We build small inspection rigs and optical benches and rent them to workshops and colleges. Each rig needs a small lead screw slide: one motor-driven carriage that moves a camera, probe or light tool along a straight line. Hirers swap payloads often, drive carriages into the ends and switch off without warning. An upright load must then stay where it is. Our technicians repair returned rigs with hand tools.

The slide works indoors on a clean bench at 10 to 35 °C, in short moves through the day, and is greased at each return. It mounts on our existing plates, whose four M4 screws come up from below on a 55 x 17 mm rectangle. Payload plates have four M3 holes on a 20 mm square. They are often longer than the carriage and must pass over at least one end of the slide. The payload's centre of mass, and any feed force, lie up to 30 mm above the carriage, over its middle. Each rig has a 24 V two-phase stepper driver with screw terminals and no inputs for sensors.

| Need | Target or limit |
|---|---|
| Stroke | 50 mm |
| Payload | 2.5 kg level, 1 kg upright |
| Top speed with that payload | 15 mm/s |
| Thrust | 30 N at 5 mm/s, 45 N at a crawl |
| Upright 1 kg, power off, rig still | stays put |
| Position error, approached from one side | 0.1 mm |
| Lost motion on reversing at 30 N | 0.1 mm |
| Driven into either end at a crawl | no damage |
| Length x width x height, without leads | 140 x 33 x 37 mm |
| Mass | 350 g |
| Motor current and heat | 0.6 A a phase, 4 W |
| Yearly volume | 3,000 |
| Cost to build | 60 euros |

# The design

**What the loads ask**

The level payload weighs 25 N and the upright one 9.8 N. The hardest case is the 45 N feed force, 30 mm above the carriage. With the carriage's top 8.2 mm above the screw, the moment is 45 x 38.2 = 1,720 N mm. The guide must take that, and the screw only thrust.

**One rail, with the screw above it**

Width decides the layout. Two round rods with 12 mm ball bushings, one on each side of a 9 mm nut, fill 33 mm before any wall is added. One 9 mm profile rail with a 20 mm wide block takes weight and moments together. Spread along the block's 18.9 mm steel body, the moment acts as two forces about 12.6 mm apart, 1,720 / 12.6 = 136 N each, small against its 1.86 kN rating.

A screw beside the block would lie at least 14.5 mm from the rail's centre. A 28 mm motor on it would bring the width to 10 + 14.5 + 14 = 38.5 mm. So the screw goes above the rail. Rail seat at 3.2, guide 10 high, a 1.3 mm wall and half a 9 mm nut put its axis 19 mm above the underside.

The length follows: two 5.5 mm end plates, a 33 mm carriage and 51 mm of free travel make 95 mm, and the motor adds 30. The block is 28.9 mm long with its seals and the rail 80, which leaves it 51.1 mm. A 31 mm carriage would run 53 and push an end seal 0.95 mm past the rail at each stop. At 51 mm each end has 0.05 mm to spare. The rail's 0.25 mm of play in its holes and the carriage's 0.2 mm round its screws can together bare 0.25 + 0.2 - 0.05 = 0.4 mm of a 1 mm seal. General tolerances of 0.2 to 0.3 mm on each length come on top; that sum must be worked out before release, and the lengths held closer if it reaches 1 mm.

**A screw that holds the load by itself**

A Tr6 x 1 screw has a lead angle of atan(1 / (π x 5.5)) = 3.3°. Greased bronze on steel, at a friction of 0.1, has a friction angle of 5.9° on these flanks, so the load cannot turn the screw. A 2 mm lead would give 6.6° and leave the holding to bearing friction and the unpowered motor. One full step of 1.8° moves the carriage 0.005 mm, fine enough to run without an encoder.

The price is speed: 15 mm/s needs 900 rpm.

**Torque against thrust**

Each newton takes 2.75 x tan(3.3° + 5.9°) = 0.45 N mm, and I allow 1.5 N mm for the bearings. So 30 N needs 15 N mm and 45 N needs 22.

A 35 mm motor is wider than the space. A 20 mm one typically holds only about 20 N mm. The 28 mm size holds 60 N mm at its rated 0.6 A. There I expect 20 N mm up to 450 rpm, 29 at a crawl and 10 at 900 rpm.

Heat forbids that current. Cold windings take 2 x 0.6² x 5.5 = 3.96 W, but at 100 °C they have 5.5 x (1 + 0.0039 x 80) = 7.2 ohm and would take 5.2 W. So the host's driver is set to 0.5 A a phase, which makes 2 x 0.5² x 7.2 = 3.6 W; 4 W would need 8 ohm, reached only above 130 °C. The torque falls by a sixth, to 17 N mm up to 450 rpm, 24 at a crawl and 8.3 at 900 rpm, to be confirmed on the motor ordered. At 15 mm/s that leaves (8.3 - 1.5) / 0.45 = 15 N, enough to lift 1 kg.

**Motor and screw as one bought unit**

A separate screw needs a coupling and its own thrust bearing. A 20 mm coupling alone would stretch 125 mm to 145, over the limit. I buy a motor whose shaft is the screw, with leads fitted. This also serves the cost aim, as nothing inside the motor is made here.

Its two bearings carry all thrust, so the order must ask for bearings preloaded for 90 N of thrust; a wave washer would let the screw shift at each reversal.

Unsupported, the screw's tip would move 97³ / (3 x 193,000 x 26) = 0.06 mm for each newton of side force. A 5 x 10 x 4 mm bearing steadies it. The 4.98 mm journal slides in that bearing, so differences in length put no thrust on it.

**Backlash is also room for misalignment**

The nut is a phosphor bronze sleeve, turned and bonded into the carriage. A press fit would strain the 1.3 mm wall under it; acetal bonds poorly. At 45 N the bond carries 45 / (π x 9 x 11.4) = 0.14 MPa, and at the 177 N of a blocked stop 0.55.

Its thread has 0.04 mm of axial play, held within 0.01 by cutting it to suit each batch of screws. On 15° flanks that lets the screw lie 0.02 / tan 15° = 0.075 mm off the nut's axis, or 0.056 at the tight end. A tighter nut would bind sooner.

The seats therefore have to align the slide without skill:
- The rail lies against one flank of a 9.3 mm groove.
- A 2 mm dowel in a 2.02 mm slot centres each plate, and the ends of the base's walls square it.
- A fence under the carriage lies against the block's reference side.

**An extruded base and milled plates**

Aluminium keeps the mass down. The four structural pieces weigh about 83 g; in steel they would add some 159 g and break the limit.

Milling the base's channel from solid would turn 25.5 x 7.6 of every 29.5 x 12.3 mm, over half the bar, into chips. At 3,000 a year, some 285 m of profile, an extrusion die is the cheaper way. Only the groove, plate seats and holes are then milled. The 4.7 mm floor gives the host's M4 screws their thread, on the 55 x 17 mm rectangle. The carriage has the payload's four M3 threads on a 20 mm square.

Plates and carriage are milled from 6061. Casting dies would cost more to recover, and the seats would still need milling. All four pieces are black anodised.

**Crowding at the motor plate**

The upper motor screws sit in 5 mm counterbores. The plate stands 0.4 mm above the motor so that a wall remains there. Equal counterbores at the lower screws would reach the edge of the M3 threads in the plate's foot. Those screws are countersunk instead, 0.2 mm below the face, because the base's walls end over them.

Outward thrust tips the plate about its outer bottom edge: 45 x 14.5 / 3.25 = 200 N, shared by two M3 screws. Tightened to 0.7 N m, each clamps with about 0.7 / (0.2 x 0.003) = 1,170 N.

**Ends and leads**

The two plates are the stops; the driver has no inputs for switches. At a crawl a carriage driven into one blocks the motor, which can then reach its holding torque. I count the full 60 N mm, in case a driver is left at 0.6 A. Should fresh grease bring the thread's friction down to 0.06, each newton takes only 2.75 x tan(3.3° + 3.6°) = 0.33 N mm, and the push reaches (60 - 1.5) / 0.33 = 177 N. At the bearing plate's top that pulls 177 x 22.2 / 3.25 = 1,210 N on its two screws, about half the 2,340 N with which they clamp. The push is more than the bearings' preload covers, so the order also asks for bearings that take 177 N unharmed, and the motor's maker must confirm that they do. The motor loses its step count, so the host must then set zero again. The bearing plate ends 0.5 mm below the carriage's top, so a long payload plate passes over it. Four bare-ended leads leave the motor through a bushing whose collar takes any pull. It points down and ends 3 mm above the underside. The buyer must say whether the plates reach under it; if so, the motor must be turned a quarter. No cable of the slide itself moves with the carriage.

**Assembly and service**

1. Press in the motor-end dowel, then screw down the rail against its flank.
2. Slide the block on from a low keeper. Press in the second dowel only now, as it would block the keeper.
3. Screw the motor to its plate, whose lower screws the base will hide.
4. Bond the nut into the carriage, let it cure and wind the carriage onto the greased screw.
5. Lower this group onto the base, and tighten plate and carriage against their seats.
6. Slide on the bearing plate with its bonded bearing, and tighten.
7. Run the full stroke and measure backlash.

A worn nut is changed together with its carriage, and the spare must suit that screw's batch. The plate screws enter from below, so the slide must first come off the rig. Hex keys and a cross-head screwdriver undo all the screws.

**Check against the brief**

| Target | Verdict |
|---|---|
| Stroke 50 mm | met, 51 between stops |
| Payload 2.5 kg level, 1 kg upright | met by the guide, with 136 N from the moment and 25 N of weight against 1.86 kN; lifting 1 kg rests on the motor test below |
| 15 mm/s with payload | to be tested on the ordered motor; 15 N expected at 0.5 A |
| 30 N at 5 mm/s, 45 N at a crawl | to be tested; 15 of the 17 and 22 of the 24 N mm expected at 0.5 A are needed |
| Upright load stays put | met while the thread's friction stays above 0.06, rig still |
| Position error 0.1 mm | to be tested; depends on the screw's lead error, which the order must still limit |
| Lost motion 0.1 mm | to be tested; up to 0.05 of play and about 0.01 of bearing spring expected |
| Driven into an end | to be tested; the screws hold and play bares 0.4 mm of a guide seal's 1 mm, but length tolerances have yet to be added, and the motor's bearings may see 177 N, which its maker has yet to confirm |
| 140 x 33 x 37 mm | met, 125 x 29.5 x 33.4 |
| 350 g | met by estimate, 287 g; to be weighed |
| 0.6 A, 4 W | met with the driver set to 0.5 A, 3.6 W with the windings at 100 °C; speed and thrust must be tested at that setting |
| 3,000 a year | processes chosen for it; capacity to be confirmed |
| 60 euros | not costed; the bought motor unit, extruded base and open-loop drive serve it, but quotes for all parts must be added up before release |

These weak spots remain:
- Screw and rail lie open. Above a friction of about 0.12, little more than the 0.1 I count on, the full thrust is lost, so the grease matters. This stays open: if the tests fall short, a longer motor must go in, for which the limits leave 15 mm of length and 63 g.
- Nut wear adds backlash, and nothing takes it up.
- I estimate that one or two slides in a thousand will bind from stacked tolerances; the final run must find them.
- The motor plate stands 6.2 mm above the carriage, so a long payload can pass over the far end only.
- A host screw that reaches more than 0.5 mm above the floor strikes the guide block. The buyer has yet to say how far the present screws stand above their plates; beyond 4.7 mm, the floor's thickness, they must be shortened.

Please don't release the slide until it has passed the speed and thrust tests at 0.5 A and the motor's maker has answered for the bearings.

design.py (build123d, millimetres) builds the pieces and their assembly, and ends with product, the parts list, where each made piece names the folder of its shop programs. Its other words: bodies: what moves as one, the first standing still; joins: how the copies of a body hold; joints: a tree, each at 0 in the pose drawn; stops: copies that meet at the end of a range; couples: gears, screws, belts and cables; cables: drawn only; order: each copy with the way it comes from, and how far; show: about six seconds of the product at work; carries: the load of its use; yearly: how many are made in a year; spec: the ratings, loads, sizes and flows of such a product; lead: screwed in along its way; drives: what moves each axis; tools: tool points with their payload; tolerances: datums, sizes and fits that matter, by piece. Part 1 of 2:

FILE: design.py
"""Micro 28 lead screw slide: 50 mm stroke, Tr6 x 1 screw, MGN9 guide, 28 mm stepper."""
import math

from build123d import *


# Base. Heights count from its underside, lengths from the motor's flange.
LENGTH, WIDTH = 95, 29.5
WALL_TOP, WALL = 12.3, 2
STEP = 4.5  # the plates' seats
FLOOR = 4.7  # as extruded
ROOT_R, RIM_R = 0.5, 0.3  # the profile's inside and outside corners
RAIL_SEAT = 3.2  # floor of the groove that aligns the rail
GROOVE_W, GROOVE_R = 9.3, 1.8  # the rail's reference side lies against one flank
DOWEL_D, DOWEL_L, DOWEL_IN = 2, 5, 2.7  # ISO 2338 m6, one under each plate, on the rail's centre line
DOWEL_DRILL, UNDER_REAMER = 1.8, 0.6
MOUNT_PITCH = (55, 17)  # four M4 for the host machine; its screws must end within the floor, as the guide block passes 0.5 above
AXIS = 19  # height of the lead screw
LEAD_IN = 0.3  # chamfer at seats and spigots
EDGE_BREAK = 0.15

# Threads: pitch, tap drill, clearance hole, counterbore; ISO 4762 heads: diameter, height, key
PITCH = {1.4: 0.3, 2.5: 0.45, 3: 0.5, 4: 0.7, 14: 0.5}
TAP_DRILL = {2.5: 2.05, 3: 2.5, 4: 3.3}
CLEARANCE = {2.5: 2.8, 3: 3.4}
COUNTERBORE = {2.5: 5, 3: 5.9}
CAP_HEAD = {2.5: (4.5, 2.5, 2), 3: (5.5, 3, 2.5)}
DRILL_POINT = 140
UNDER_TAP = 0.8  # drilled hole beyond a blind thread

# End plates
PLATE = 5.5
MOTOR_PLATE_TOP, MOTOR_PLATE_R = 33.4, 2  # 0.4 above the motor, so that a wall stays at the counterbores
BEARING_PLATE_TOP = 26.7  # below the carriage's top, so that a long payload passes over it
PLATE_SCREW_IN, PLATE_SCREW_PITCH = 3.25, 15
PLATE_SCREW_SINK = 3.1
PLATE_SCREW_L, PLATE_THREAD = 6, 6.5  # the screws enter 4.6; the tap's lead ends its full thread at 5.25
SLOT_W, SLOT_DEEP, SLOT_PAST = 2.02, 2.6, 0.25  # the dowel's slot centres a plate, and the base's step squares it
PILOT_SEAT_D, PILOT_SEAT_DEEP = 22.02, 2.3  # takes a NEMA 11 pilot 22 x 2, even a sharp one
TAP_ROOM_D, TAP_ROOM_DEEP, TAP_ROOM_UP = 5, 4.8, 7  # the motor plate's foot threads run out into these, beside the seat
SCREW_WAY = 7  # where the lead screw passes the motor plate and the carriage
MOTOR_SCREW_SINK, MOTOR_SCREW_L = 2.8, 6
FLAT_HEAD_D, FLAT_HEAD_H, FLAT_SCREW_L = 4.7, 1.5, 8  # ISO 7046: the lower two are countersunk, to clear the threads in the foot
COUNTERSINK_D, RIM_SINK = 4.9, 0.5  # under a shallow counterbore, so that their heads stay clear of the base's walls
TIP_SEAT_D, TIP_SEAT_DEEP, TIP_LIP_D = 10.02, 4.2, 8.8  # room for retaining compound; the lip meets the outer ring only

# Carriage
CARRIAGE_L, CARRIAGE_W, CARRIAGE_TOP = 33, 29, 27.2  # long enough to stop before the guide's end seals leave the rail
CARRIAGE_AT = 48  # its middle
CARRIAGE_SINK_D, CARRIAGE_SINK, CARRIAGE_SCREW_L = 6, 4.5, 12  # the screws end 0.5 above the floor of the block's threads
LOAD_PITCH, LOAD_THREAD = 20, 6  # four M3 for the payload
FENCE_L, FENCE_W, FENCE_H = 16, 2, 1.5  # lies against the guide block's reference side
NUT_D, NUT_L, NUT_PLAY = 9, 12, 0.02  # bonded, so that neither its thread nor the thin wall under it is strained
NUT_CORE, NUT_ROOT, NUT_MOUTH = 5.1, 6.3, 6.6  # Tr6 x 1
BACKLASH = 0.04  # within 0.01, cut to suit each batch of screws; the screw may lie 0.075 off the nut's axis

# MGN9C miniature guide
RAIL_L, RAIL_W, RAIL_H, RAIL_PITCH, RAIL_HOLES = 80, 9, 6.5, 20, 4
RAIL_HOLE, RAIL_SINK_D, RAIL_SINK, RAIL_SCREW_L = 3.5, 6, 3.5, 6
GUIDE_H, BLOCK_GAP, BLOCK_W, BLOCK_L = 10, 2, 20, 18.9
BLOCK_PITCH, BLOCK_THREAD = (10, 15), 3
RETURN_L, SEAL_L, BLOCK_PLAY = 4, 1, 0.2
BALL_D, BALL_HEIGHT, BALL_TURN_R, BALLS = 1.6, 4.4, 1.6, 28
SEAL_SCREW_D, SEAL_SCREW_L, SEAL_THREAD, SEAL_SCREW_PITCH, SEAL_SCREW_HEIGHT = 1.4, 7, 2.6, 12, 7.6

# Lead screw stepper, NEMA 11, bought complete with screw and leads. Its z runs along the screw from the flange, and its leads leave at -y.
MOTOR, MOTOR_CORNER, MOTOR_BLEND = 28, 1.5, 1.5
FRONT_CAP, STACK, REAR_CAP = 7, 16, 7
MOTOR_PITCH = 23
PILOT_D, PILOT_PLAY, PILOT_H, PILOT_CHAMFER = 22, 0.02, 2, 0.3  # h8, and true to the screw within 0.05 of run-out
NOTCH, NOTCH_R, EAR = 5.2, 2.7, 3  # the rear cap's corners, which take the case screws' heads
CASE_SCREW_L = 22
CAP_DRAFT, CORE_DRAFT, CAST_R = 1.5, 3, 0.5
CAP_ROOM, FRONT_ROOM_DEEP, REAR_ROOM_DEEP = 25.4, 4.5, 5.5  # eight-sided room for the coil ends
SPIGOT_H, BOSS_D = 1, 16.3  # the spigot centres each cap in the stator's bore
LOCK_D, LOCK_L, LOCK_NOSE = 14, 3.8, 0.4  # M14 x 0.5 ring, set and sealed so that it preloads both bearings against the rear cap
LOCK_HOLE, LOCK_HOLE_DEEP, LOCK_HOLE_PITCH = 1.5, 2, 10.5  # for a pin spanner
RELIEF_D, RELIEF_DEEP = 10.6, 0.6  # clears a bearing's inner ring and shield
FRONT_HOLE, REAR_HOLE = 7, 6

# Its stator and rotor
LAMINATION, LAMINATION_LINE = 0.5, 0.02  # the paint dips at each joint
STATOR_BORE, YOKE_ROOM, POLES, POLE_W = 15.7, 24, 8, 2.4
SHOE_R, SLOT_MOUTH, POLE_TEETH = 8.75, 0.85, 6
LINER, END_WALL, GUARD_R, GUARD_H = 0.3, 0.4, 8.55, 2.2  # insulators
COIL_FROM, COIL_TO, COIL_BUILD = 9.1, 11.7, 1.6
WIRE_D, LINK_LIFT = 0.2, 0.8  # enamelled wire, and how far it arches over the coil ends
PHASES = {"A": (10.9, (225, 135, 45, -45)), "B": (9.7, (270, 180, 90, 0))}  # the links' radius, and the poles in series
PEG_R, PEG_ANGLE, PEG_D, POST_W = 11.8, 67.5, 1.2, 2  # pegs for the board, on posts that fill two of the guard's corners
PEG_HOLE, PEG_HEAD_D, PEG_HEAD_H = 1.3, 1.8, 0.5  # their ends are staked hot
ROTOR_D, ROTOR_TEETH, TOOTH_GAP, TOOTH_DEEP = 15.5, 50, 0.55, 0.4
CORE_L, MAGNET_L, MAGNET_D = 6, 1, 14
SPACER_L, SPACER_D, SPACER_BORE = 2.3, 7, 5.1

# Ball bearings: bore, outside, width, ball, number of balls
MOTOR_BEARING = (5, 13, 4, 2, 8)  # 695ZZ
TIP_BEARING = (5, 10, 4, 1.2, 10)  # MR105ZZ

# The motor's screw: rolled Tr6 x 1, right hand
SCREW_D, PITCH_D, SCREW_ROOT, LEAD, FLANK = 6, 5.5, 4.8, 1, 15
JOURNAL_D, TIP_D = 5, 4.98  # the tip is ordered 5 f7, to slide in its bearing
RUNOUT_D, RUNOUT_L, THREAD_FROM = 4.7, 1.5, 4.5
TAIL, CENTRE_DEEP = 0.4, 2.2  # the journal's end beyond the rear bearing, and its 60 degree centre hole

# The motor's board, and the bushing that is moulded onto its four leads
BOARD_T, BOARD_IN_R, BOARD_ACROSS, BOARD_SPAN = 0.8, 8.9, 24.1, 78
LEAD_PAD_R, WIRE_PADS, WIRE_HOLE = 10.4, [(5.3, -9.7), (7.3, -8.1)], 0.6  # and their mirror images
BUSHING_W, BUSHING_L, BUSHING_OUT, LEAD_PITCH = 15.5, 6, 2, 2
NECK_W, NECK_L, COLLAR_W, COLLAR_L, BUSHING_PLAY = 9, 1, 12, 0.7, 0.05  # the collar lies behind the rear cap's wall and takes any pull
LEAD_D = 1.3

LEAD_WAYS = {
    "black": [(-29, -1, 22), (-32, -2, 26), (-37, 2, 30), (-40, 8, 34), (-42, 15, 35), (-41, 27, 30), (-41, 34, 21), (-38, 42, 8), (-30, 52, 4), (-30, 68, 5),
              (-39, 75, 7), (-38, 74, 15), (-29, 69, 23), (-21, 64, 23), (-19, 62, 18), (-21, 63, 11), (-24, 68, 5), (-23, 73, 2), (-23, 78, 1),
              (-25, 83, 4), (-31, 87, 7), (-39, 90, 7), (-46, 88, 5), (-47, 78, 2), (-44, 66, 1), (-42, 60, 10), (-41, 60, 16), (-42, 61, 21)],
    "red": [(-29, -1, 20), (-35, 0, 24), (-39, 4, 29), (-42, 10, 33), (-43, 17, 35), (-43, 23, 34), (-42, 30, 29), (-42, 37, 20), (-40, 45, 9), (-37, 52, 6),
            (-34, 57, 12), (-31, 58, 17), (-27, 61, 20), (-28, 68, 19), (-28, 73, 14), (-26, 71, 10), (-24, 69, 6), (-22, 70, 3), (-21, 74, 1),
            (-21, 79, 1), (-25, 85, 3), (-31, 89, 6), (-38, 91, 8)],
    "green": [(-29, -1, 18), (-33, -1, 23), (-37, 3, 28), (-41, 9, 32), (-42, 16, 33), (-42, 22, 32), (-41, 28, 29), (-42, 35, 21), (-39, 43, 9), (-33, 50, 6),
              (-28, 54, 14), (-26, 57, 18), (-26, 63, 19), (-32, 75, 17), (-32, 80, 16), (-27, 79, 13), (-21, 75, 10), (-19, 71, 6), (-18, 66, 5),
              (-18, 61, 9), (-17, 58, 15), (-18, 56, 21), (-24, 57, 25), (-34, 64, 22), (-40, 71, 12)],
    "blue": [(-29, -1, 16), (-32, -3, 24), (-36, 0, 29), (-40, 6, 34), (-41, 13, 36), (-40, 18, 36), (-39, 25, 31), (-39, 32, 22), (-38, 40, 10), (-38, 52, 5),
             (-39, 62, 9), (-37, 64, 14), (-36, 68, 17), (-36, 73, 12), (-31, 70, 9), (-26, 66, 6), (-22, 66, 4), (-20, 69, 2), (-20, 75, 2),
             (-23, 80, 5), (-29, 84, 8), (-36, 85, 11), (-42, 84, 12), (-45, 82, 9), (-44, 78, 6), (-38, 75, 2)],
}

# Worked out from the above
CARRIAGE_BOTTOM = RAIL_SEAT + GUIDE_H
CARRIAGE_H = CARRIAGE_TOP - CARRIAGE_BOTTOM
STACK_FRONT = -FRONT_CAP
STACK_REAR = STACK_FRONT - STACK
MOTOR_REAR = STACK_REAR - REAR_CAP
STACK_MIDDLE = STACK_FRONT - STACK / 2
ROTOR_HALF = CORE_L + MAGNET_L / 2
BEARING_SPAN = ROTOR_HALF + SPACER_L  # from the stack's middle to each bearing
SHOULDER = STACK_MIDDLE + BEARING_SPAN + MOTOR_BEARING[2]
REAR_BEARING_AT = STACK_MIDDLE - BEARING_SPAN - MOTOR_BEARING[2]
SEAT_DEEP = SHOULDER - STACK_FRONT  # in each cap, to the bearing's outer face
COIL_END = STACK / 2 + END_WALL + COIL_BUILD  # from the stack's middle
SCREW_TAIL = REAR_BEARING_AT - TAIL
THREAD_TO = LENGTH - PLATE
SCREW_TIP = LENGTH - TIP_SEAT_DEEP + TIP_BEARING[2]
PEG_H = (BUSHING_L + LEAD_D) / 2  # the leads lie on the board
BOARD_TOP = STACK_REAR - PEG_H
BUSHING_AT = STACK_REAR - BUSHING_L / 2
GROOVE_Y = (RAIL_W - GROOVE_W) / 2
FLAT_HEAD_RIM = FLAT_HEAD_H - (FLAT_HEAD_D - 2.5) / 2
FLAT_HEAD_SINK = RIM_SINK + (COUNTERSINK_D - FLAT_HEAD_D) / 2 - FLAT_HEAD_RIM  # from the plate's face to the head's top
TRAVEL = [PLATE + CARRIAGE_L / 2 - CARRIAGE_AT, LENGTH - PLATE - CARRIAGE_L / 2 - CARRIAGE_AT]
SCREW_GROOVE = LEAD / 2 - (PITCH_D - SCREW_ROOT) * math.tan(math.radians(FLANK))  # widths of the thread grooves' floors
NUT_GROOVE = LEAD / 2 + BACKLASH - (NUT_ROOT - PITCH_D) * math.tan(math.radians(FLANK))


def grid(along, across, centre=0):
    return [(centre + i * along / 2, j * across / 2) for i, j in ((-1, -1), (1, -1), (1, 1), (-1, 1))]


RAIL_SPOTS = [((k - (RAIL_HOLES - 1) / 2) * RAIL_PITCH, 0) for k in range(RAIL_HOLES)]
RAIL_SCREW_SPOTS = [(LENGTH / 2 + x, y) for x, y in RAIL_SPOTS]
MOUNT_SPOTS = grid(*MOUNT_PITCH, LENGTH / 2)
PLATE_SPOTS = grid(LENGTH - 2 * PLATE_SCREW_IN, PLATE_SCREW_PITCH, LENGTH / 2)
DOWEL_SPOTS = [(PLATE_SCREW_IN, 0), (LENGTH - PLATE_SCREW_IN, 0)]
TAP_ROOM_SPOTS = [(side * PLATE_SCREW_PITCH / 2, STEP - AXIS + TAP_ROOM_UP) for side in (-1, 1)]
MOTOR_SPOTS = grid(MOTOR_PITCH, MOTOR_PITCH)
LOWER_MOTOR_SPOTS, UPPER_MOTOR_SPOTS = MOTOR_SPOTS[:2], MOTOR_SPOTS[2:]
BLOCK_SPOTS = grid(*BLOCK_PITCH)
SEAL_SPOTS = grid(BLOCK_L, SEAL_SCREW_PITCH)
LOAD_SPOTS = grid(LOAD_PITCH, LOAD_PITCH)
LEAD_XS = [(k - 1.5) * LEAD_PITCH for k in range(4)]
WIRE_SPOTS = [(-x, y) for x, y in WIRE_PADS] + WIRE_PADS[::-1]  # in the order of the leads that they join
PEG_SPOTS = [(side * PEG_R * math.sin(math.radians(PEG_ANGLE)), -PEG_R * math.cos(math.radians(PEG_ANGLE))) for side in (-1, 1)]
ON_FLOOR = (Align.CENTER, Align.CENTER, Align.MIN)
HANGING = (Align.CENTER, Align.CENTER, Align.MAX)


def taper(run, angle=CORE_DRAFT):
    return run * math.tan(math.radians(angle))


def point_length(d):
    return d / 2 / math.tan(math.radians(DRILL_POINT / 2))


def turned(*outline):
    """A solid of revolution about z from (radius, z) corners."""
    with BuildPart() as solid:
        with BuildSketch(Plane.XZ):
            Polygon(*outline, align=None)
        revolve(axis=Axis.Z)
    return solid.part


def blind_thread(d, deep):
    """What drill and tap take out below z = 0."""
    core, drilled = TAP_DRILL[d] / 2, deep + UNDER_TAP
    return turned((0, 0), (d / 2, 0), (d / 2, -deep), (core, -deep), (core, -drilled), (0, -drilled - point_length(2 * core)))


def seat(d, deep):
    """A flat-bottomed bore below z = 0, with its lead-in."""
    return turned((0, 0), (d / 2 + LEAD_IN, 0), (d / 2, -LEAD_IN), (d / 2, -deep), (0, -deep))


def octagon(across):
    with BuildSketch() as sketch:
        RegularPolygon(across / 2, POLES, major_radius=False, rotation=180 / POLES)
    return sketch.sketch


# ---------------------------------------------------------------- the slide


def base_section():
    with BuildSketch() as section:
        Rectangle(WIDTH, WALL_TOP, align=(Align.CENTER, Align.MIN))
        with Locations((0, FLOOR)):
            Rectangle(WIDTH - 2 * WALL, WALL_TOP, align=(Align.CENTER, Align.MIN), mode=Mode.SUBTRACT)
        under, roots, rims = section.vertices().group_by(Axis.Y)
        fillet(under + rims, RIM_R)
        fillet(section.vertices().filter_by_position(Axis.Y, FLOOR, FLOOR), ROOT_R)
    return section.sketch


def make_base():
    """x along the slide from the motor's end, z up from the underside."""
    with BuildPart() as base:
        extrude(Plane.YZ * base_section(), amount=LENGTH, dir=(1, 0, 0))
        with Locations((PLATE / 2, 0, STEP), (LENGTH - PLATE / 2, 0, STEP)):
            Box(PLATE, WIDTH, WALL_TOP, align=ON_FLOOR, mode=Mode.SUBTRACT)
        with BuildSketch(Plane.XY.offset(RAIL_SEAT)):
            with Locations((LENGTH / 2, GROOVE_Y)):
                RectangleRounded(LENGTH - 2 * PLATE, GROOVE_W, GROOVE_R)
        extrude(amount=FLOOR, mode=Mode.SUBTRACT)
        with Locations(Plane.XY.offset(FLOOR)):
            with Locations(*RAIL_SCREW_SPOTS):
                Hole(3 / 2)
            with Locations(*MOUNT_SPOTS):
                Hole(4 / 2)
        with Locations(*[Location((x, y, 0), (180, 0, 0)) for x, y in PLATE_SPOTS]):
            CounterBoreHole(CLEARANCE[3] / 2, COUNTERBORE[3] / 2, PLATE_SCREW_SINK, STEP)
        with Locations(*[(x, y, STEP) for x, y in DOWEL_SPOTS]):
            add(seat(DOWEL_D, DOWEL_IN), mode=Mode.SUBTRACT)
            Cylinder(DOWEL_DRILL / 2, DOWEL_IN + UNDER_REAMER, align=HANGING, mode=Mode.SUBTRACT)
    return base.part


def foot_cuts():
    """A plate's two M3 holes and its dowel's slot. A plate's origin is on the screw's axis, in its outer face; y is up, z outward."""
    with BuildPart() as cuts:
        with BuildSketch():
            with Locations((0, SLOT_PAST - PLATE / 2)):
                SlotCenterToCenter(PLATE, SLOT_W, rotation=90)
        extrude(amount=-SLOT_DEEP)
        with BuildSketch():
            with Locations((0, SLOT_PAST - PLATE / 2)):
                SlotCenterToCenter(PLATE, SLOT_W + 2 * LEAD_IN, rotation=90)
        extrude(amount=-LEAD_IN, taper=45)
        with GridLocations(PLATE_SCREW_PITCH, 0, 2, 1):
            add(blind_thread(3, PLATE_THREAD))
    return Location((0, STEP - AXIS, -PLATE_SCREW_IN), (90, 0, 0)) * cuts.part


def make_motor_plate():
    with BuildPart() as plate:
        with BuildSketch() as outline:
            with Locations((0, STEP - AXIS)):
                Rectangle(WIDTH, MOTOR_PLATE_TOP - STEP, align=(Align.CENTER, Align.MIN))
            fillet(outline.vertices().group_by(Axis.Y)[-1], MOTOR_PLATE_R)
        extrude(amount=-PLATE)
        add(seat(PILOT_SEAT_D, PILOT_SEAT_DEEP), mode=Mode.SUBTRACT)
        with Locations(*TAP_ROOM_SPOTS):
            Cylinder(TAP_ROOM_D / 2, TAP_ROOM_DEEP, align=HANGING, mode=Mode.SUBTRACT)
        Hole(SCREW_WAY / 2)
        with Locations(*[Location((x, y, -PLATE), (180, 0, 0)) for x, y in UPPER_MOTOR_SPOTS]):
            CounterBoreHole(CLEARANCE[2.5] / 2, COUNTERBORE[2.5] / 2, MOTOR_SCREW_SINK)
        with Locations(*[Location((x, y, -PLATE), (180, 0, 0)) for x, y in LOWER_MOTOR_SPOTS]):
            Cylinder(COUNTERBORE[2.5] / 2, RIM_SINK, align=HANGING, mode=Mode.SUBTRACT)
            with Locations((0, 0, -RIM_SINK)):
                CounterSinkHole(CLEARANCE[2.5] / 2, COUNTERSINK_D / 2, counter_sink_angle=90)
        add(foot_cuts(), mode=Mode.SUBTRACT)
    return plate.part


def make_bearing_plate():
    with BuildPart() as plate:
        with BuildSketch():
            with Locations((0, STEP - AXIS)):
                Rectangle(WIDTH, BEARING_PLATE_TOP - STEP, align=(Align.CENTER, Align.MIN))
        extrude(amount=-PLATE)
        chamfer(plate.edges().filter_by(Axis.Z, reverse=True), EDGE_BREAK)
        add(seat(TIP_SEAT_D, TIP_SEAT_DEEP), mode=Mode.SUBTRACT)
        Hole(TIP_LIP_D / 2)
        add(foot_cuts(), mode=Mode.SUBTRACT)
    return plate.part


def make_carriage():
    """Its origin is the middle of the face that lies on the guide block; the nut goes in from -x."""
    with BuildPart() as carriage:
        Box(CARRIAGE_L, CARRIAGE_W, CARRIAGE_H, align=ON_FLOOR)
        chamfer(carriage.edges().filter_by(Axis.Z, reverse=True), EDGE_BREAK)
        with Locations(Plane.XY.offset(CARRIAGE_H)):
            with Locations(*BLOCK_SPOTS):
                CounterBoreHole(CLEARANCE[3] / 2, CARRIAGE_SINK_D / 2, CARRIAGE_SINK)
            with Locations(*LOAD_SPOTS):
                add(blind_thread(3, LOAD_THREAD), mode=Mode.SUBTRACT)
        with Locations(Location((-CARRIAGE_L / 2, 0, AXIS - CARRIAGE_BOTTOM), (0, -90, 0))):
            add(seat(NUT_D, NUT_L), mode=Mode.SUBTRACT)
            Hole(SCREW_WAY / 2)
        with Locations((0, (BLOCK_W + FENCE_W) / 2, 0)):
            Box(FENCE_L, FENCE_W, FENCE_H, align=HANGING)
        chamfer(carriage.edges().group_by(Axis.Z)[0], LEAD_IN)
    return carriage.part


def groove_turn(floor_d, mouth_d, floor_w):
    """One turn of a trapezoidal groove, which starts on +x at z = 0."""
    floor, mouth = floor_d / 2, mouth_d / 2 + math.copysign(0.1, mouth_d - floor_d)
    mouth_w = floor_w + 2 * taper(abs(mouth - floor), FLANK)
    with BuildPart() as groove:
        with BuildSketch(Plane.XZ):
            Polygon((floor, -floor_w / 2), (mouth, -mouth_w / 2), (mouth, mouth_w / 2), (floor, floor_w / 2), align=None)
        sweep(path=Edge.make_helix(LEAD, LEAD, floor), is_frenet=True)
    return groove.part


def make_lead_nut():
    with BuildPart() as nut:
        Cylinder((NUT_D - NUT_PLAY) / 2, NUT_L, align=ON_FLOOR)
        chamfer(nut.edges().filter_by(GeomType.CIRCLE), LEAD_IN)
        Hole(NUT_CORE / 2)
        chamfer(nut.edges().filter_by(GeomType.CIRCLE).sort_by(SortBy.RADIUS)[:2], (NUT_MOUTH - NUT_CORE) / 2)
        with Locations(*[(0, 0, k * LEAD) for k in range(-1, round(NUT_L / LEAD) + 1)]):
            add(groove_turn(NUT_ROOT, NUT_CORE, NUT_GROOVE), mode=Mode.SUBTRACT)
    return nut.part


# ---------------------------------------------------------------- the motor: one bought unit, whose fits are its maker's


def make_lead_screw():
    """The motor's shaft and the screw in one piece; z counts from the motor's flange."""
    r, neck, journal, tip = SCREW_D / 2, RUNOUT_D / 2, JOURNAL_D / 2, TIP_D / 2
    with BuildPart() as screw:
        with BuildSketch(Plane.XZ):
            Polygon((0, SCREW_TAIL + CENTRE_DEEP), (taper(CENTRE_DEEP, 30), SCREW_TAIL),
                    (journal - LEAD_IN, SCREW_TAIL), (journal, SCREW_TAIL + LEAD_IN), (journal, SHOULDER), (r, SHOULDER),
                    (r, THREAD_FROM - RUNOUT_L), (neck, THREAD_FROM - RUNOUT_L), (neck, THREAD_FROM), (r, THREAD_FROM),
                    (r, THREAD_TO), (neck, THREAD_TO), (neck, THREAD_TO + RUNOUT_L), (tip, THREAD_TO + RUNOUT_L),
                    (tip, SCREW_TIP - LEAD_IN), (tip - LEAD_IN, SCREW_TIP), (0, SCREW_TIP), align=None)
        revolve(axis=Axis.Z)
        with Locations(*[(0, 0, THREAD_FROM + (k - 0.5) * LEAD) for k in range(round((THREAD_TO - THREAD_FROM) / LEAD) + 1)]):
            add(groove_turn(SCREW_ROOT, SCREW_D, SCREW_GROOVE), mode=Mode.SUBTRACT)
    return screw.part


def motor_outline(inset=0):
    with BuildSketch() as outline:
        Rectangle(MOTOR - 2 * inset, MOTOR - 2 * inset)
        chamfer(outline.vertices(), MOTOR_CORNER - inset * (2 - math.sqrt(2)))
        fillet(outline.vertices(), MOTOR_BLEND - inset)
    return outline.sketch


def cap_shell(thick, room_deep):
    """What both caps share. A cap's origin is in its face on the stator; z points away from the stack."""
    spigot, boss = STATOR_BORE / 2, BOSS_D / 2
    with BuildPart() as room:
        extrude(octagon(CAP_ROOM), amount=room_deep, taper=CORE_DRAFT)
        fillet(room.edges().group_by(Axis.Z)[1], 2 * CAST_R)
        fillet(room.edges().group_by(Axis.Z)[-1], CAST_R)
    with BuildPart() as cap:
        loft([motor_outline(), Plane.XY.offset(thick) * motor_outline(taper(thick, CAP_DRAFT))], ruled=True)
        add(room.part, mode=Mode.SUBTRACT)
        add(turned((0, -SPIGOT_H), (spigot - LEAD_IN, -SPIGOT_H), (spigot, LEAD_IN - SPIGOT_H), (spigot, 0), (boss, 0), (boss + taper(room_deep), room_deep), (0, room_deep)))
        with Locations(Location((0, 0, -SPIGOT_H), (180, 0, 0))):
            add(seat(MOTOR_BEARING[1], SPIGOT_H + SEAT_DEEP), mode=Mode.SUBTRACT)
    return cap.part


def make_front_cap():
    with BuildPart() as cap:
        add(cap_shell(FRONT_CAP, FRONT_ROOM_DEEP))
        with Locations((0, 0, FRONT_CAP)):
            Cylinder((PILOT_D - PILOT_PLAY) / 2, PILOT_H, align=ON_FLOOR)
        chamfer(cap.edges().group_by(Axis.Z)[-1], PILOT_CHAMFER)
        Hole(MOTOR_BEARING[1] / 2)
        with Locations((0, 0, SEAT_DEEP)):
            Cylinder(LOCK_D / 2, FRONT_CAP, align=ON_FLOOR, mode=Mode.SUBTRACT)
        with Locations(*MOTOR_SPOTS):  # M2.5 right through: case screws from behind, mounting screws from the front
            Hole(2.5 / 2)
    return cap.part


def make_lock_ring():
    """z = 0 is its nose, on the front bearing's outer ring."""
    nose, relief = MOTOR_BEARING[1] / 2 - EDGE_BREAK, RELIEF_D / 2
    with BuildPart() as ring:
        add(turned((relief, 0), (nose, 0), (LOCK_D / 2, LOCK_NOSE), (LOCK_D / 2, LOCK_L), (FRONT_HOLE / 2, LOCK_L), (FRONT_HOLE / 2, RELIEF_DEEP), (relief, RELIEF_DEEP)))
        with Locations((0, 0, LOCK_L)):
            with GridLocations(LOCK_HOLE_PITCH, 0, 2, 1):
                Cylinder(LOCK_HOLE / 2, LOCK_HOLE_DEEP, align=HANGING, mode=Mode.SUBTRACT)
    return ring.part


def make_rear_cap():
    with BuildPart() as cap:
        add(cap_shell(REAR_CAP, REAR_ROOM_DEEP))
        with BuildSketch():  # the bushing's window, open toward the stator
            with Locations((0, NECK_L - BUSHING_PLAY - MOTOR / 2)):
                Rectangle(NECK_W + 2 * BUSHING_PLAY, 3 * NECK_L)
                Rectangle(COLLAR_W + 2 * BUSHING_PLAY, 3 * COLLAR_L, align=(Align.CENTER, Align.MIN))
        extrude(amount=REAR_ROOM_DEEP, mode=Mode.SUBTRACT)
        with BuildSketch(Plane.XY.offset(EAR)):
            with GridLocations(MOTOR, MOTOR, 2, 2):
                RectangleRounded(2 * NOTCH, 2 * NOTCH, NOTCH_R)
        extrude(amount=REAR_CAP, taper=-CAP_DRAFT, mode=Mode.SUBTRACT)
        with Locations((0, 0, SEAT_DEEP)):
            Cylinder(RELIEF_D / 2, RELIEF_DEEP, align=ON_FLOOR, mode=Mode.SUBTRACT)
        Hole(REAR_HOLE / 2)
        with Locations(*MOTOR_SPOTS):
            Hole(CLEARANCE[2.5] / 2)
    return cap.part


def slots(inset=0):
    """The eight winding spaces between yoke, poles and pole shoes."""
    with BuildSketch() as sketch:
        add(octagon(YOKE_ROOM - 2 * inset))
        Circle(SHOE_R + inset, mode=Mode.SUBTRACT)
        with PolarLocations(SHOE_R, POLES):
            Rectangle(SHOE_R, POLE_W + 2 * inset, mode=Mode.SUBTRACT)
    return sketch.sketch


def slot_mouths(width):
    with BuildSketch() as sketch:
        with PolarLocations(SHOE_R - 0.2, POLES, 180 / POLES):
            Rectangle(2, width)
    return sketch.sketch


def make_stator_stack():
    """32 laminations with eight toothed poles; z = 0 is the stack's middle."""
    tooth_angle = 360 / ROTOR_TEETH
    with BuildPart() as stack:
        joint, crown = motor_outline(LAMINATION_LINE), motor_outline()
        loft([Plane.XY.offset(k * LAMINATION / 2 - STACK / 2) * (crown if k % 2 else joint) for k in range(2 * round(STACK / LAMINATION) + 1)], ruled=True)
        with BuildSketch():
            Circle(STATOR_BORE / 2)
            add(slots())
            add(slot_mouths(SLOT_MOUTH))
            for pole in range(POLES):
                with PolarLocations(STATOR_BORE / 2, POLE_TEETH - 1, pole * 360 / POLES - tooth_angle * (POLE_TEETH - 2) / 2, tooth_angle * (POLE_TEETH - 1)):
                    Rectangle(2 * TOOTH_DEEP, TOOTH_GAP)
            with Locations(*MOTOR_SPOTS):
                Circle(CLEARANCE[2.5] / 2)
        extrude(amount=STACK / 2, both=True, mode=Mode.SUBTRACT)
    return stack.part


def insulator(pegs):
    """Lines half of each slot and guards the coil ends; z = 0 is the stack's face."""
    with BuildPart() as liner:
        with BuildSketch():
            add(slots())
            add(slots(LINER), mode=Mode.SUBTRACT)
            add(slot_mouths(SLOT_MOUTH + LINER), mode=Mode.SUBTRACT)
        extrude(amount=-STACK / 2)
        with BuildSketch():
            add(octagon(YOKE_ROOM + LINER))
            Circle(GUARD_R, mode=Mode.SUBTRACT)
            add(slots(LINER), mode=Mode.SUBTRACT)
            add(slot_mouths(SLOT_MOUTH + LINER), mode=Mode.SUBTRACT)
        extrude(amount=END_WALL)
        with BuildSketch():
            add(octagon(YOKE_ROOM + LINER))
            add(octagon(YOKE_ROOM - 2 * LINER), mode=Mode.SUBTRACT)
            Circle(SHOE_R + LINER)
            Circle(GUARD_R, mode=Mode.SUBTRACT)
            add(slot_mouths(SLOT_MOUTH + LINER), mode=Mode.SUBTRACT)
        extrude(amount=GUARD_H)
        if pegs:
            with BuildSketch():
                with Locations(*[Location(spot, math.degrees(math.atan2(spot[1], spot[0]))) for spot in pegs]):
                    with Locations((-POST_W / 2, 0)):
                        Rectangle(2 * POST_W, POST_W, align=(Align.MIN, Align.CENTER))
                add(octagon(YOKE_ROOM + LINER), mode=Mode.INTERSECT)
            extrude(amount=PEG_H)
            with Locations(*pegs):
                Cylinder(PEG_D / 2, PEG_H + BOARD_T, align=ON_FLOOR)
                with Locations((0, 0, PEG_H + BOARD_T)):
                    Cylinder(PEG_HEAD_D / 2, PEG_HEAD_H, align=ON_FLOOR)
            chamfer(liner.edges().group_by(Axis.Z)[-1], LEAD_IN)
    return liner.part


def make_front_insulator():
    return insulator([])


def make_rear_insulator():
    return insulator(PEG_SPOTS)


def make_coil():
    """Round the pole on +x; z = 0 is the stack's middle."""
    wide, long = POLE_W + 2 * LINER, STACK + 2 * END_WALL
    with BuildPart() as coil:
        with BuildSketch(Plane.YZ.offset(COIL_FROM)):
            RectangleRounded(wide + 2 * COIL_BUILD, long + 2 * COIL_BUILD, COIL_BUILD)
            Rectangle(wide, long, mode=Mode.SUBTRACT)
        extrude(amount=COIL_TO - COIL_FROM)
        fillet(coil.faces().filter_by(Axis.X).sort_by(Axis.X)[0].outer_wire().edges(), COIL_BUILD / 2)
    return coil.part


def make_rotor_core():
    with BuildPart() as core:
        with BuildSketch():
            Circle(ROTOR_D / 2)
            with PolarLocations(ROTOR_D / 2, ROTOR_TEETH):
                Rectangle(2 * TOOTH_DEEP, TOOTH_GAP, mode=Mode.SUBTRACT)
            Circle(JOURNAL_D / 2, mode=Mode.SUBTRACT)
        extrude(amount=CORE_L)
    return core.part


def make_rotor_magnet():
    with BuildPart() as magnet:
        Cylinder(MAGNET_D / 2, MAGNET_L)
        Hole(SPACER_BORE / 2)
    return magnet.part


def make_rotor_spacer():
    with BuildPart() as spacer:
        Cylinder(SPACER_D / 2, SPACER_L, align=ON_FLOOR)
        Hole(SPACER_BORE / 2)
    return spacer.part


def inner_ring(bore, outside, width, ball, balls):
    """A ball bearing's inner ring with its balls, standing on z = 0."""
    track = (bore + outside) / 4
    with BuildPart() as ring:
        Cylinder(track - 0.35 * ball, width, align=ON_FLOOR)
        Hole(bore / 2)
        chamfer(ring.edges().filter_by(GeomType.CIRCLE).sort_by(SortBy.RADIUS)[:2], EDGE_BREAK)
        with Locations((0, 0, width / 2)):
            with PolarLocations(track, balls, 180 / balls):
                Sphere(ball / 2)
    return ring.part


def outer_ring(bore, outside, width, ball, balls):
    """Its outer ring with the raceway and both shields."""
    track, shield = (bore + outside) / 4, 0.2
    with BuildPart() as ring:
        with BuildSketch(Plane.XZ) as section:
            with Locations((outside / 2, 0)):
                Rectangle(outside / 2 - track - 0.4 * ball, width, align=(Align.MAX, Align.MIN))
            chamfer(section.vertices().group_by(Axis.X)[-1], EDGE_BREAK)
            with Locations((track, width / 2)):
                Circle(ball / 2 + 0.01, mode=Mode.SUBTRACT)
                with GridLocations(0, width - 3 * shield, 1, 2):
                    with Locations((0.1 * ball, 0)):
                        Rectangle(0.7 * ball, shield)
        revolve(axis=Axis.Z)
    return ring.part


def make_motor_bearing_inner():
    return inner_ring(*MOTOR_BEARING)


def make_motor_bearing_outer():
    return outer_ring(*MOTOR_BEARING)


def make_tip_bearing_inner():
    return inner_ring(*TIP_BEARING)


def make_tip_bearing_outer():
    return outer_ring(*TIP_BEARING)


def board_outline():
    with BuildSketch() as outline:
        add(octagon(BOARD_ACROSS))
        Circle(BOARD_IN_R, mode=Mode.SUBTRACT)
        x, y = MOTOR * math.sin(math.radians(BOARD_SPAN)), -MOTOR * math.cos(math.radians(BOARD_SPAN))
        Polygon((0, 0), (-x, y), (0, -MOTOR), (x, y), align=None, mode=Mode.INTERSECT)
    return outline.sketch


def make_connector_board():
    """Its origin is on the motor's axis; the leads are soldered to its top, which faces the stator."""
    with BuildPart() as board:
        extrude(board_outline(), amount=BOARD_T)
        for spots, d in ((PEG_SPOTS, PEG_HOLE), (WIRE_SPOTS, WIRE_HOLE)):
            with Locations(*spots):
                Hole(d / 2)
    return board.part


def make_lead_bushing():
    """Its origin is where it meets the motor's side. The stator shuts it in the rear cap's window."""
    inward = (Align.CENTER, Align.MIN, Align.MAX)
    with BuildPart() as bushing:
        Box(BUSHING_W, BUSHING_OUT, BUSHING_L, align=(Align.CENTER, Align.MAX, Align.CENTER))
        chamfer(bushing.faces().sort_by(Axis.Y)[0].edges(), LEAD_IN)
        with Locations((0, 0, BUSHING_L / 2)):
            Box(NECK_W, NECK_L, REAR_ROOM_DEEP, align=inward)
        with Locations((0, NECK_L, BUSHING_L / 2)):
            Box(COLLAR_W, COLLAR_L, REAR_ROOM_DEEP, align=inward)
        with BuildSketch(Plane.XZ):
            with Locations(*[(x, 0) for x in LEAD_XS]):
                Circle(LEAD_D / 2)
        extrude(amount=BUSHING_OUT, both=True, mode=Mode.SUBTRACT)
    return bushing.part


# ---------------------------------------------------------------- the guide: x along the rail, z = 0 under it


def make_guide_rail():
    with BuildPart() as rail:
        with BuildSketch(Plane.YZ) as section:
            Rectangle(RAIL_W, RAIL_H, align=(Align.CENTER, Align.MIN))
            chamfer(section.vertices(), LEAD_IN)
            with Locations((-RAIL_W / 2, BALL_HEIGHT), (RAIL_W / 2, BALL_HEIGHT)):
                Circle(BALL_D / 2 + 0.02, mode=Mode.SUBTRACT)
        extrude(amount=RAIL_L / 2, both=True)
        with Locations(*[(x, y, RAIL_H) for x, y in RAIL_SPOTS]):
            CounterBoreHole(RAIL_HOLE / 2, RAIL_SINK_D / 2, RAIL_SINK)
    return rail.part


def block_section(inset, screws):
    with BuildSketch(Plane.YZ) as section:
        with Locations((0, BLOCK_GAP)):
            Rectangle(BLOCK_W - 2 * inset, GUIDE_H - BLOCK_GAP - inset, align=(Align.CENTER, Align.MIN))
        chamfer(section.vertices(), LEAD_IN)
        Rectangle(RAIL_W + 2 * BLOCK_PLAY, 2 * (RAIL_H + BLOCK_PLAY), mode=Mode.SUBTRACT)
        if screws:
            with Locations((-SEAL_SCREW_PITCH / 2, SEAL_SCREW_HEIGHT), (SEAL_SCREW_PITCH / 2, SEAL_SCREW_HEIGHT)):
                Circle(SEAL_SCREW_D / 2, mode=Mode.SUBTRACT)
    return section.sketch


def make_guide_block():
    with BuildPart() as block:
        extrude(block_section(0, False), amount=BLOCK_L / 2, both=True)
        with BuildSketch(Plane.YZ):
            with Locations(*[(side * (RAIL_W / 2 + out), BALL_HEIGHT) for side in (-1, 1) for out in (0, 2 * BALL_TURN_R)]):
                Circle(BALL_D / 2 + 0.02)  # the loaded grooves and the return bores
        extrude(amount=BLOCK_L / 2, both=True, mode=Mode.SUBTRACT)
        with Locations(*[(x, y, GUIDE_H) for x, y in BLOCK_SPOTS]):
            Hole(3 / 2, BLOCK_THREAD)
        with Locations(*[Location((x, y, SEAL_SCREW_HEIGHT), (0, 90, 0)) for x, y in SEAL_SPOTS]):
            Hole(SEAL_SCREW_D / 2, SEAL_THREAD)
    return block.part


def make_return_cap():
    """x = 0 is the face on the block."""
    with BuildPart() as cap:
        extrude(block_section(0.2, True), amount=RETURN_L, dir=(1, 0, 0))
        with Locations(*[(0, side * (RAIL_W / 2 + BALL_TURN_R), BALL_HEIGHT) for side in (-1, 1)]):
            Torus(BALL_TURN_R, BALL_D / 2 + 0.05, mode=Mode.SUBTRACT)
    return cap.part


def make_end_seal():
    with BuildPart() as seal:
        extrude(block_section(0.3, True), amount=SEAL_L, dir=(1, 0, 0))
    return seal.part


def make_ball_circuit():
    with BuildSketch() as track:
        SlotCenterToCenter(BLOCK_L, 2 * BALL_TURN_R)
    with BuildPart() as balls:
        with Locations(*[track.sketch.wire().position_at(k / BALLS) for k in range(BALLS)]):
            Sphere(BALL_D / 2)
    return balls.part


# ---------------------------------------------------------------- dowel, and screws whose heads bear on z = 0


def shank(d, length):
    """With the chamfered, slightly cupped end of a rolled thread."""
    r, end = d / 2, 0.12 * d
    return turned((0, 0), (r, 0), (r, end - length), (r - end, -length), (r / 2, -length), (r / 3, end / 3 - length), (0, end / 3 - length))


def cap_screw(d, length):
    across, high, key = CAP_HEAD[d]
    with BuildPart() as screw:
        Cylinder(across / 2, high, align=ON_FLOOR)
        chamfer(screw.edges().group_by(Axis.Z)[-1], d / 12)
        add(shank(d, length))
        with BuildSketch(Plane.XY.offset(high)):
            RegularPolygon(key / 2, 6, major_radius=False)
        extrude(amount=-0.55 * high, mode=Mode.SUBTRACT)
    return screw.part


def button_screw(d, length, across, high, key):
    with BuildPart() as screw:
        with BuildSketch(Plane.XZ):
            with BuildLine():
                Polyline((0.2 * across, high), (0, high), (0, 0), (across / 2, 0), (across / 2, 0.15 * high))
                RadiusArc((across / 2, 0.15 * high), (0.2 * across, high), -0.55 * across)
            make_face()
        revolve(axis=Axis.Z)
        add(shank(d, length))
        with BuildSketch(Plane.XY.offset(high)):
            RegularPolygon(key / 2, 6, major_radius=False)
        extrude(amount=-0.7 * high, mode=Mode.SUBTRACT)
    return screw.part


def make_dowel():
    with BuildPart() as dowel:
        Cylinder(DOWEL_D / 2, DOWEL_L, align=ON_FLOOR)
        chamfer(dowel.edges().filter_by(GeomType.CIRCLE), DOWEL_D / 10)
    return dowel.part


def make_rail_screw():
    return cap_screw(3, RAIL_SCREW_L)


def make_plate_screw():
    return cap_screw(3, PLATE_SCREW_L)


def make_carriage_screw():
    return cap_screw(3, CARRIAGE_SCREW_L)


def make_motor_screw():
    return cap_screw(2.5, MOTOR_SCREW_L)


def make_lower_motor_screw():
    """ISO 7046; z = 0 is the top of its head."""
    r, head = 2.5 / 2, FLAT_HEAD_D / 2
    with BuildPart() as screw:
        Cylinder(head, FLAT_HEAD_RIM, align=HANGING)
        with Locations((0, 0, -FLAT_HEAD_RIM)):
            Cone(r, head, head - r, align=HANGING)
        add(shank(2.5, FLAT_SCREW_L))
        with BuildSketch():
            Rectangle(2.7, 0.7)
            Rectangle(0.7, 2.7)
        extrude(amount=-0.8, mode=Mode.SUBTRACT)
    return screw.part


def make_case_screw():
    return button_screw(2.5, CASE_SCREW_L, 4.7, 1.4, 1.5)


def make_seal_screw():
    return button_screw(SEAL_SCREW_D, SEAL_SCREW_L, 2.4, 0.6, 0.7)


# ---------------------------------------------------------------- places: the slide lies on its side, underside toward -y

SLIDE = Pos(0, 0, WIDTH / 2) * Rot(-90, 0, 0)
SHAFT = Pos(0, AXIS, WIDTH / 2) * Rot(0, 90, 0)
RAIL = SLIDE * Pos(LENGTH / 2, 0, RAIL_SEAT)
BLOCK = SLIDE * Pos(CARRIAGE_AT, 0, RAIL_SEAT)
CARRIAGE = SLIDE * Pos(CARRIAGE_AT, 0, CARRIAGE_BOTTOM)
BLOCK_ENDS = [BLOCK * Rot(0, 0, turn) * Pos(BLOCK_L / 2, 0, 0) for turn in (0, 180)]
BACKWARD = Rot(0, 180, 0)


def on_shaft(z):
    return SHAFT * Pos(0, 0, z)

if __name__ == "__main__":
    coil, core, spacer = make_coil(), make_rotor_core(), make_rotor_spacer()
    inner, outer = make_motor_bearing_inner(), make_motor_bearing_outer()
    return_cap, end_seal, circuit, seal_screw = make_return_cap(), make_end_seal(), make_ball_circuit(), make_seal_screw()
    dowel, rail_screw, plate_screw, carriage_screw = make_dowel(), make_rail_screw(), make_plate_screw(), make_carriage_screw()
    motor_screw, lower_screw, case_screw = make_motor_screw(), make_lower_motor_screw(), make_case_screw()
    motor_bearings = [on_shaft(STACK_MIDDLE + BEARING_SPAN), on_shaft(REAR_BEARING_AT)]
    assembly = Compound(children=[
        SLIDE * make_base(),  # Base-1
        SHAFT * BACKWARD * make_motor_plate(),  # Motor plate-1
        on_shaft(LENGTH) * make_bearing_plate(),  # Bearing plate-1
        *[SLIDE * Pos(x, y, PLATE_SCREW_SINK) * BACKWARD * plate_screw for x, y in sorted(PLATE_SPOTS)],  # Plate screw
        *[SLIDE * Pos(x, y, STEP - DOWEL_IN) * dowel for x, y in DOWEL_SPOTS],  # Dowel
        RAIL * make_guide_rail(),  # Guide rail-1
        *[RAIL * Pos(x, y, RAIL_H - RAIL_SINK) * rail_screw for x, y in RAIL_SPOTS],  # Rail screw
        BLOCK * make_guide_block(),  # Guide block-1
        *[end * return_cap for end in BLOCK_ENDS],  # Return cap
        *[end * Pos(RETURN_L, 0, 0) * end_seal for end in BLOCK_ENDS],  # End seal
        *[end * Pos(RETURN_L + SEAL_L, side * SEAL_SCREW_PITCH / 2, SEAL_SCREW_HEIGHT) * Rot(0, 90, 0) * seal_screw for end in BLOCK_ENDS for side in (-1, 1)],  # Seal screw
        *[BLOCK * Pos(0, side * (RAIL_W / 2 + BALL_TURN_R), BALL_HEIGHT) * circuit for side in (-1, 1)],  # Ball circuit
        CARRIAGE * make_carriage(),  # Carriage-1
        on_shaft(CARRIAGE_AT - CARRIAGE_L / 2) * make_lead_nut(),  # Lead nut-1
        *[CARRIAGE * Pos(x, y, CARRIAGE_H - CARRIAGE_SINK) * carriage_screw for x, y in BLOCK_SPOTS],  # Carriage screw
        SHAFT * make_lead_screw(),  # Lead screw-1
        on_shaft(LENGTH - TIP_SEAT_DEEP) * make_tip_bearing_inner(),  # Tip bearing inner ring-1
        on_shaft(LENGTH - TIP_SEAT_DEEP) * make_tip_bearing_outer(),  # Tip bearing outer ring-1
        on_shaft(STACK_FRONT) * make_front_cap(),  # Front cap-1
        on_shaft(STACK_REAR) * BACKWARD * make_rear_cap(),  # Rear cap-1
        on_shaft(STACK_MIDDLE) * make_stator_stack(),  # Stator stack-1
        on_shaft(STACK_FRONT) * make_front_insulator(),  # Front insulator-1
        on_shaft(STACK_REAR) * BACKWARD * make_rear_insulator(),  # Rear insulator-1
        *[on_shaft(STACK_MIDDLE) * Rot(0, 0, k * 360 / POLES) * coil for k in range(POLES)],  # Coil
        on_shaft(STACK_MIDDLE + MAGNET_L / 2) * core,  # Rotor core-1
        on_shaft(STACK_MIDDLE - ROTOR_HALF) * Rot(0, 0, 180 / ROTOR_TEETH) * core,  # Rotor core-2
        on_shaft(STACK_MIDDLE) * make_rotor_magnet(),  # Rotor magnet-1
        *[on_shaft(z) * spacer for z in (STACK_MIDDLE + ROTOR_HALF, STACK_MIDDLE - BEARING_SPAN)],  # Rotor spacer
        *[place * inner for place in motor_bearings],  # Motor bearing inner ring
        *[place * outer for place in motor_bearings],  # Motor bearing outer ring
        on_shaft(SHOULDER) * make_lock_ring(),  # Lock ring-1
        on_shaft(BOARD_TOP - BOARD_T) * make_connector_board(),  # Connector board-1
        SHAFT * Pos(0, -MOTOR / 2, BUSHING_AT) * make_lead_bushing(),  # Lead bushing-1
        *[SHAFT * Pos(x, y, STACK_REAR - EAR) * BACKWARD * case_screw for x, y in MOTOR_SPOTS],  # Case screw
        *[SHAFT * Pos(x, y, PLATE - MOTOR_SCREW_SINK) * motor_screw for x, y in UPPER_MOTOR_SPOTS],  # Motor screw
        *[SHAFT * Pos(x, y, PLATE - FLAT_HEAD_SINK) * lower_screw for x, y in LOWER_MOTOR_SPOTS],  # Lower motor screw
    ])


def copies(name, count):
    return [f"{name}-{k + 1}" for k in range(count)]


def in_motor(x, y, z):
    return [round(v, 2) for v in (SHAFT * Pos(x, y, z)).position]


def cable(d, finish, first_way, points, last_way=None):
    """A smooth run through points of the frame."""
    points = [Vector(p) for p in points]
    ways = [Vector(first_way), *((c - b).normalized() + (b - a).normalized() for a, b, c in zip(points, points[1:], points[2:])), Vector(last_way or points[-1] - points[-2])]
    return {"d": d, "finish": finish, "through": [["frame", list(p), [round(v, 2) for v in way.normalized()]] for p, way in zip(points, ways)]}


def lead(colour, x):
    """From its pad on the board through the bushing and along its way."""
    inside = [in_motor(x, -r, BUSHING_AT) for r in (LEAD_PAD_R, MOTOR / 2, MOTOR / 2 + BUSHING_OUT)]
    run = cable(LEAD_D, f"{LEAD_COLOURS[colour]} plastic", BELOW, [*inside, *LEAD_WAYS[colour]])
    run["through"][len(inside) - 1][2] = BELOW
    return run


def winding_wires(phase, pads):
    """A phase's three links over the front coil ends, and its two ends from the rear ones to their pads."""
    r, poles = PHASES[phase]

    def over(angle, z):
        return in_motor(r * math.cos(math.radians(angle)), r * math.sin(math.radians(angle)), z)

    front, rear = STACK_MIDDLE + COIL_END, STACK_MIDDLE - COIL_END
    links = [cable(WIRE_D, "copper", TO_TIP, [over(a, front), *(over(a + (b - a) * k / 6, front + LINK_LIFT) for k in (1, 3, 5)), over(b, front)], TO_MOTOR)
             for a, b in zip(poles, poles[1:])]
    ends = [cable(WIRE_D, "copper", TO_MOTOR, [over(angle, rear), in_motor(*pad, BOARD_TOP), in_motor(*pad, BOARD_TOP - BOARD_T)])
            for angle, pad in zip((poles[0] - 6, poles[-1] - 6), pads)]
    return links + ends


def thread(male, d, start, end):
    return {"male": male, "d": d, "pitch": PITCH[d], "from": list(start), "to": list(end)}


LEAD_COLOURS = {"black": "#18181a", "red": "#e0283c", "green": "#12a88e", "blue": "#2458c0"}
ANODISED, BLACK_PAINT = "#343437 anodised aluminium", "#302e30 paint"
GUIDE = "profile rail and carriage miniature 9 (MGN9C), standard, accuracy class H, 80 long, 1.86 kN"
STEPPER = ("lead screw stepper motor 11, 28 x 30, rolled Tr6 x 1, 95 long with tip 5 f7, bearings preloaded for 90 N of thrust and unharmed by 177 N, "
           "1.8 deg, 2 phases, 24 V 0.6 A, 5.5 ohm, 0.06 N m, with four leads")
BLOCK_PARTS = ["Guide block-1", *copies("Return cap", 2), *copies("End seal", 2), *copies("Seal screw", 4), *copies("Ball circuit", 2)]
STATOR_PARTS = ["Front cap-1", "Rear cap-1", "Stator stack-1", "Front insulator-1", "Rear insulator-1", *copies("Coil", POLES), *copies("Motor bearing outer ring", 2),
                "Lock ring-1", "Connector board-1", "Lead bushing-1", *copies("Case screw", 4)]
ROTOR_PARTS = ["Lead screw-1", *copies("Rotor core", 2), "Rotor magnet-1", *copies("Rotor spacer", 2), *copies("Motor bearing inner ring", 2)]
TO_TIP, TO_MOTOR, ABOVE, BELOW = [1, 0, 0], [-1, 0, 0], [0, 1, 0], [0, -1, 0]
ON_AXIS = [0, AXIS, WIDTH / 2]
RAIL_FLANK = [LENGTH / 2, RAIL_W / 2, (RAIL_SEAT + FLOOR) / 2]
STEP_FACES = [[PLATE, side * (WIDTH - WALL) / 2, (STEP + WALL_TOP) / 2] for side in (-1, 1)]  # the walls' ends, which square the motor plate
SLOT_FLANKS = [{"at": [side * SLOT_W / 2, STEP - AXIS + SLOT_DEEP / 2, -(PLATE + PLATE_SCREW_IN) / 2], "place": 0.01} for side in (-1, 1)]
PLATE_DATUMS = [[PLATE_SCREW_PITCH / 4, STEP - AXIS, -PLATE / 2], [PLATE_SCREW_PITCH / 2, 0, -PLATE], SLOT_FLANKS[0]["at"]]

product = {
    "name": "Micro 28 lead screw linear slide module, 50 mm stroke",
    "yearly": 3000,
    "pieces": {
        "Base": {"folder": "base", "material": "aluminium 6063-T6", "finish": ANODISED},
        "Motor plate": {"folder": "motor_plate", "material": "aluminium 6061-T6", "finish": ANODISED},
        "Bearing plate": {"folder": "bearing_plate", "material": "aluminium 6061-T6", "finish": ANODISED},
        "Carriage": {"folder": "carriage", "material": "aluminium 6061-T6", "finish": ANODISED},
        "Lead nut": {"folder": "lead_nut", "material": "phosphor bronze", "finish": "bronze"},
        "Lead screw": {"bought": STEPPER, "material": "stainless steel 303", "finish": "stainless steel", "grams": 22},
        "Front cap": {"bought": STEPPER, "material": "aluminium A380", "finish": BLACK_PAINT, "grams": 9,
                      "threads": [*[thread(False, 2.5, (x, y, FRONT_CAP), (x, y, 0)) for x, y in MOTOR_SPOTS], thread(False, LOCK_D, (0, 0, FRONT_CAP + PILOT_H), (0, 0, SEAT_DEEP))]},
        "Rear cap": {"bought": STEPPER, "material": "aluminium A380", "finish": BLACK_PAINT, "grams": 6},
        "Lock ring": {"bought": STEPPER, "material": "free-cutting steel 11SMnPb30", "finish": "zinc steel", "grams": 3.1,
                      "threads": [thread(True, LOCK_D, (0, 0, LOCK_L), (0, 0, LOCK_NOSE))]},
        "Case screw": {"bought": STEPPER, "material": "bolt steel 23MnB4", "finish": "zinc steel", "grams": 0.9,
                       "threads": [thread(True, 2.5, (0, 0, 0), (0, 0, -CASE_SCREW_L))]},
        "Rotor spacer": {"bought": STEPPER, "material": "brass C360", "finish": "brass", "grams": 0.35},
        "Connector board": {"bought": STEPPER, "material": "FR4", "finish": "green plastic", "grams": 0.15},
        "Lead bushing": {"bought": STEPPER, "material": "PA6", "finish": "#d6dcb4 plastic", "grams": 0.3},
        "Stator stack": {"bought": STEPPER, "material": "laminated steel", "finish": BLACK_PAINT, "grams": 45},
        "Front insulator": {"bought": STEPPER, "material": "PA6-GF30", "finish": "white plastic", "grams": 0.7},
        "Rear insulator": {"bought": STEPPER, "material": "PA6-GF30", "finish": "white plastic", "grams": 0.7},
        "Coil": {"bought": STEPPER, "material": "copper", "finish": "copper", "grams": 1.2},
        "Rotor core": {"bought": STEPPER, "material": "laminated steel", "finish": "steel", "grams": 7.3},
        "Rotor magnet": {"bought": STEPPER, "material": "NdFeB", "finish": "nickel", "grams": 1},
        "Motor bearing inner ring": {"bought": STEPPER, "material": "bearing steel", "finish": "bright steel", "grams": 1},
        "Motor bearing outer ring": {"bought": STEPPER, "material": "bearing steel", "finish": "bright steel", "grams": 1.4},
        "Tip bearing inner ring": {"bought": "ball bearing MR105ZZ, 5 x 10 x 4", "material": "bearing steel", "finish": "bright steel", "grams": 0.5},
        "Tip bearing outer ring": {"bought": "ball bearing MR105ZZ, 5 x 10 x 4", "material": "bearing steel", "finish": "bright steel", "grams": 0.8},
        "Guide rail": {"bought": GUIDE, "material": "bearing steel", "finish": "ground steel", "grams": 30},
        "Guide block": {"bought": GUIDE, "material": "bearing steel", "finish": "ground steel", "grams": 14,
                        "threads": [*[thread(False, 3, (x, y, GUIDE_H), (x, y, GUIDE_H - BLOCK_THREAD)) for x, y in BLOCK_SPOTS],
                                    *[thread(False, SEAL_SCREW_D, (x, y, SEAL_SCREW_HEIGHT), (x - math.copysign(SEAL_THREAD, x), y, SEAL_SCREW_HEIGHT)) for x, y in SEAL_SPOTS]]},
        "Return cap": {"bought": GUIDE, "material": "acetal (POM)", "finish": "#2f7040 plastic", "grams": 0.5},
        "End seal": {"bought": GUIDE, "material": "rubber NBR", "finish": "#a82a22 rubber", "grams": 0.1},
        "Seal screw": {"bought": GUIDE, "material": "stainless steel 304", "finish": "stainless steel", "grams": 0.1,
                       "threads": [thread(True, SEAL_SCREW_D, (0, 0, 0), (0, 0, -SEAL_SCREW_L))]},
        "Ball circuit": {"bought": GUIDE, "material": "bearing steel", "finish": "bright steel", "grams": 0.5},
        "Rail screw": {"bought": f"ISO4762 M3x{RAIL_SCREW_L}", "finish": "blackened steel"},
        "Plate screw": {"bought": f"ISO4762 M3x{PLATE_SCREW_L}", "finish": "blackened steel"},
        "Carriage screw": {"bought": f"ISO4762 M3x{CARRIAGE_SCREW_L}", "finish": "blackened steel"},
        "Motor screw": {"bought": f"ISO4762 M2.5x{MOTOR_SCREW_L}", "finish": "blackened steel"},
        "Lower motor screw": {"bought": f"countersunk screw ISO 7046 M2.5 x {FLAT_SCREW_L}, cross recess", "material": "bolt steel 23MnB4", "finish": "blackened steel", "grams": 0.3,
                              "threads": [thread(True, 2.5, (0, 0, -FLAT_HEAD_H), (0, 0, -FLAT_SCREW_L))]},
        "Dowel": {"bought": f"ISO2338 {DOWEL_D}x{DOWEL_L}", "finish": "bright steel"},
    },
    "bodies": {
        "frame": ["Base-1"],
        # The tip bearing's inner ring slides on its journal and is turned by friction only
        "screw": [*ROTOR_PARTS, "Tip bearing inner ring-1"],
        "carriage": ["Carriage-1", "Lead nut-1", *copies("Carriage screw", 4), *BLOCK_PARTS],
    },
    "joins": [
        ["Lead nut-1", "Carriage-1", "glue"],
        ["Tip bearing outer ring-1", "Bearing plate-1", "glue"],  # retaining compound; this bearing takes no thrust
        *[[name, "Base-1", "press"] for name in copies("Dowel", 2)],
    ],
    "joints": [
        {"name": "travel", "type": "slide", "on": "frame", "moves": "carriage", "at": [CARRIAGE_AT, CARRIAGE_BOTTOM, WIDTH / 2], "axis": TO_TIP, "range": TRAVEL},
        {"name": "screw", "type": "hinge", "on": "frame", "moves": "screw", "at": ON_AXIS, "axis": TO_TIP},
    ],
    "stops": [
        {"joint": "travel", "at": TRAVEL[0], "between": ["Carriage-1", "Motor plate-1"]},
        {"joint": "travel", "at": TRAVEL[1], "between": ["Carriage-1", "Bearing plate-1"]},
    ],
    "couples": [{"follows": "screw", "drive": "travel", "ratio": -360 / LEAD, "between": ["Lead screw-1", "Lead nut-1"]}],
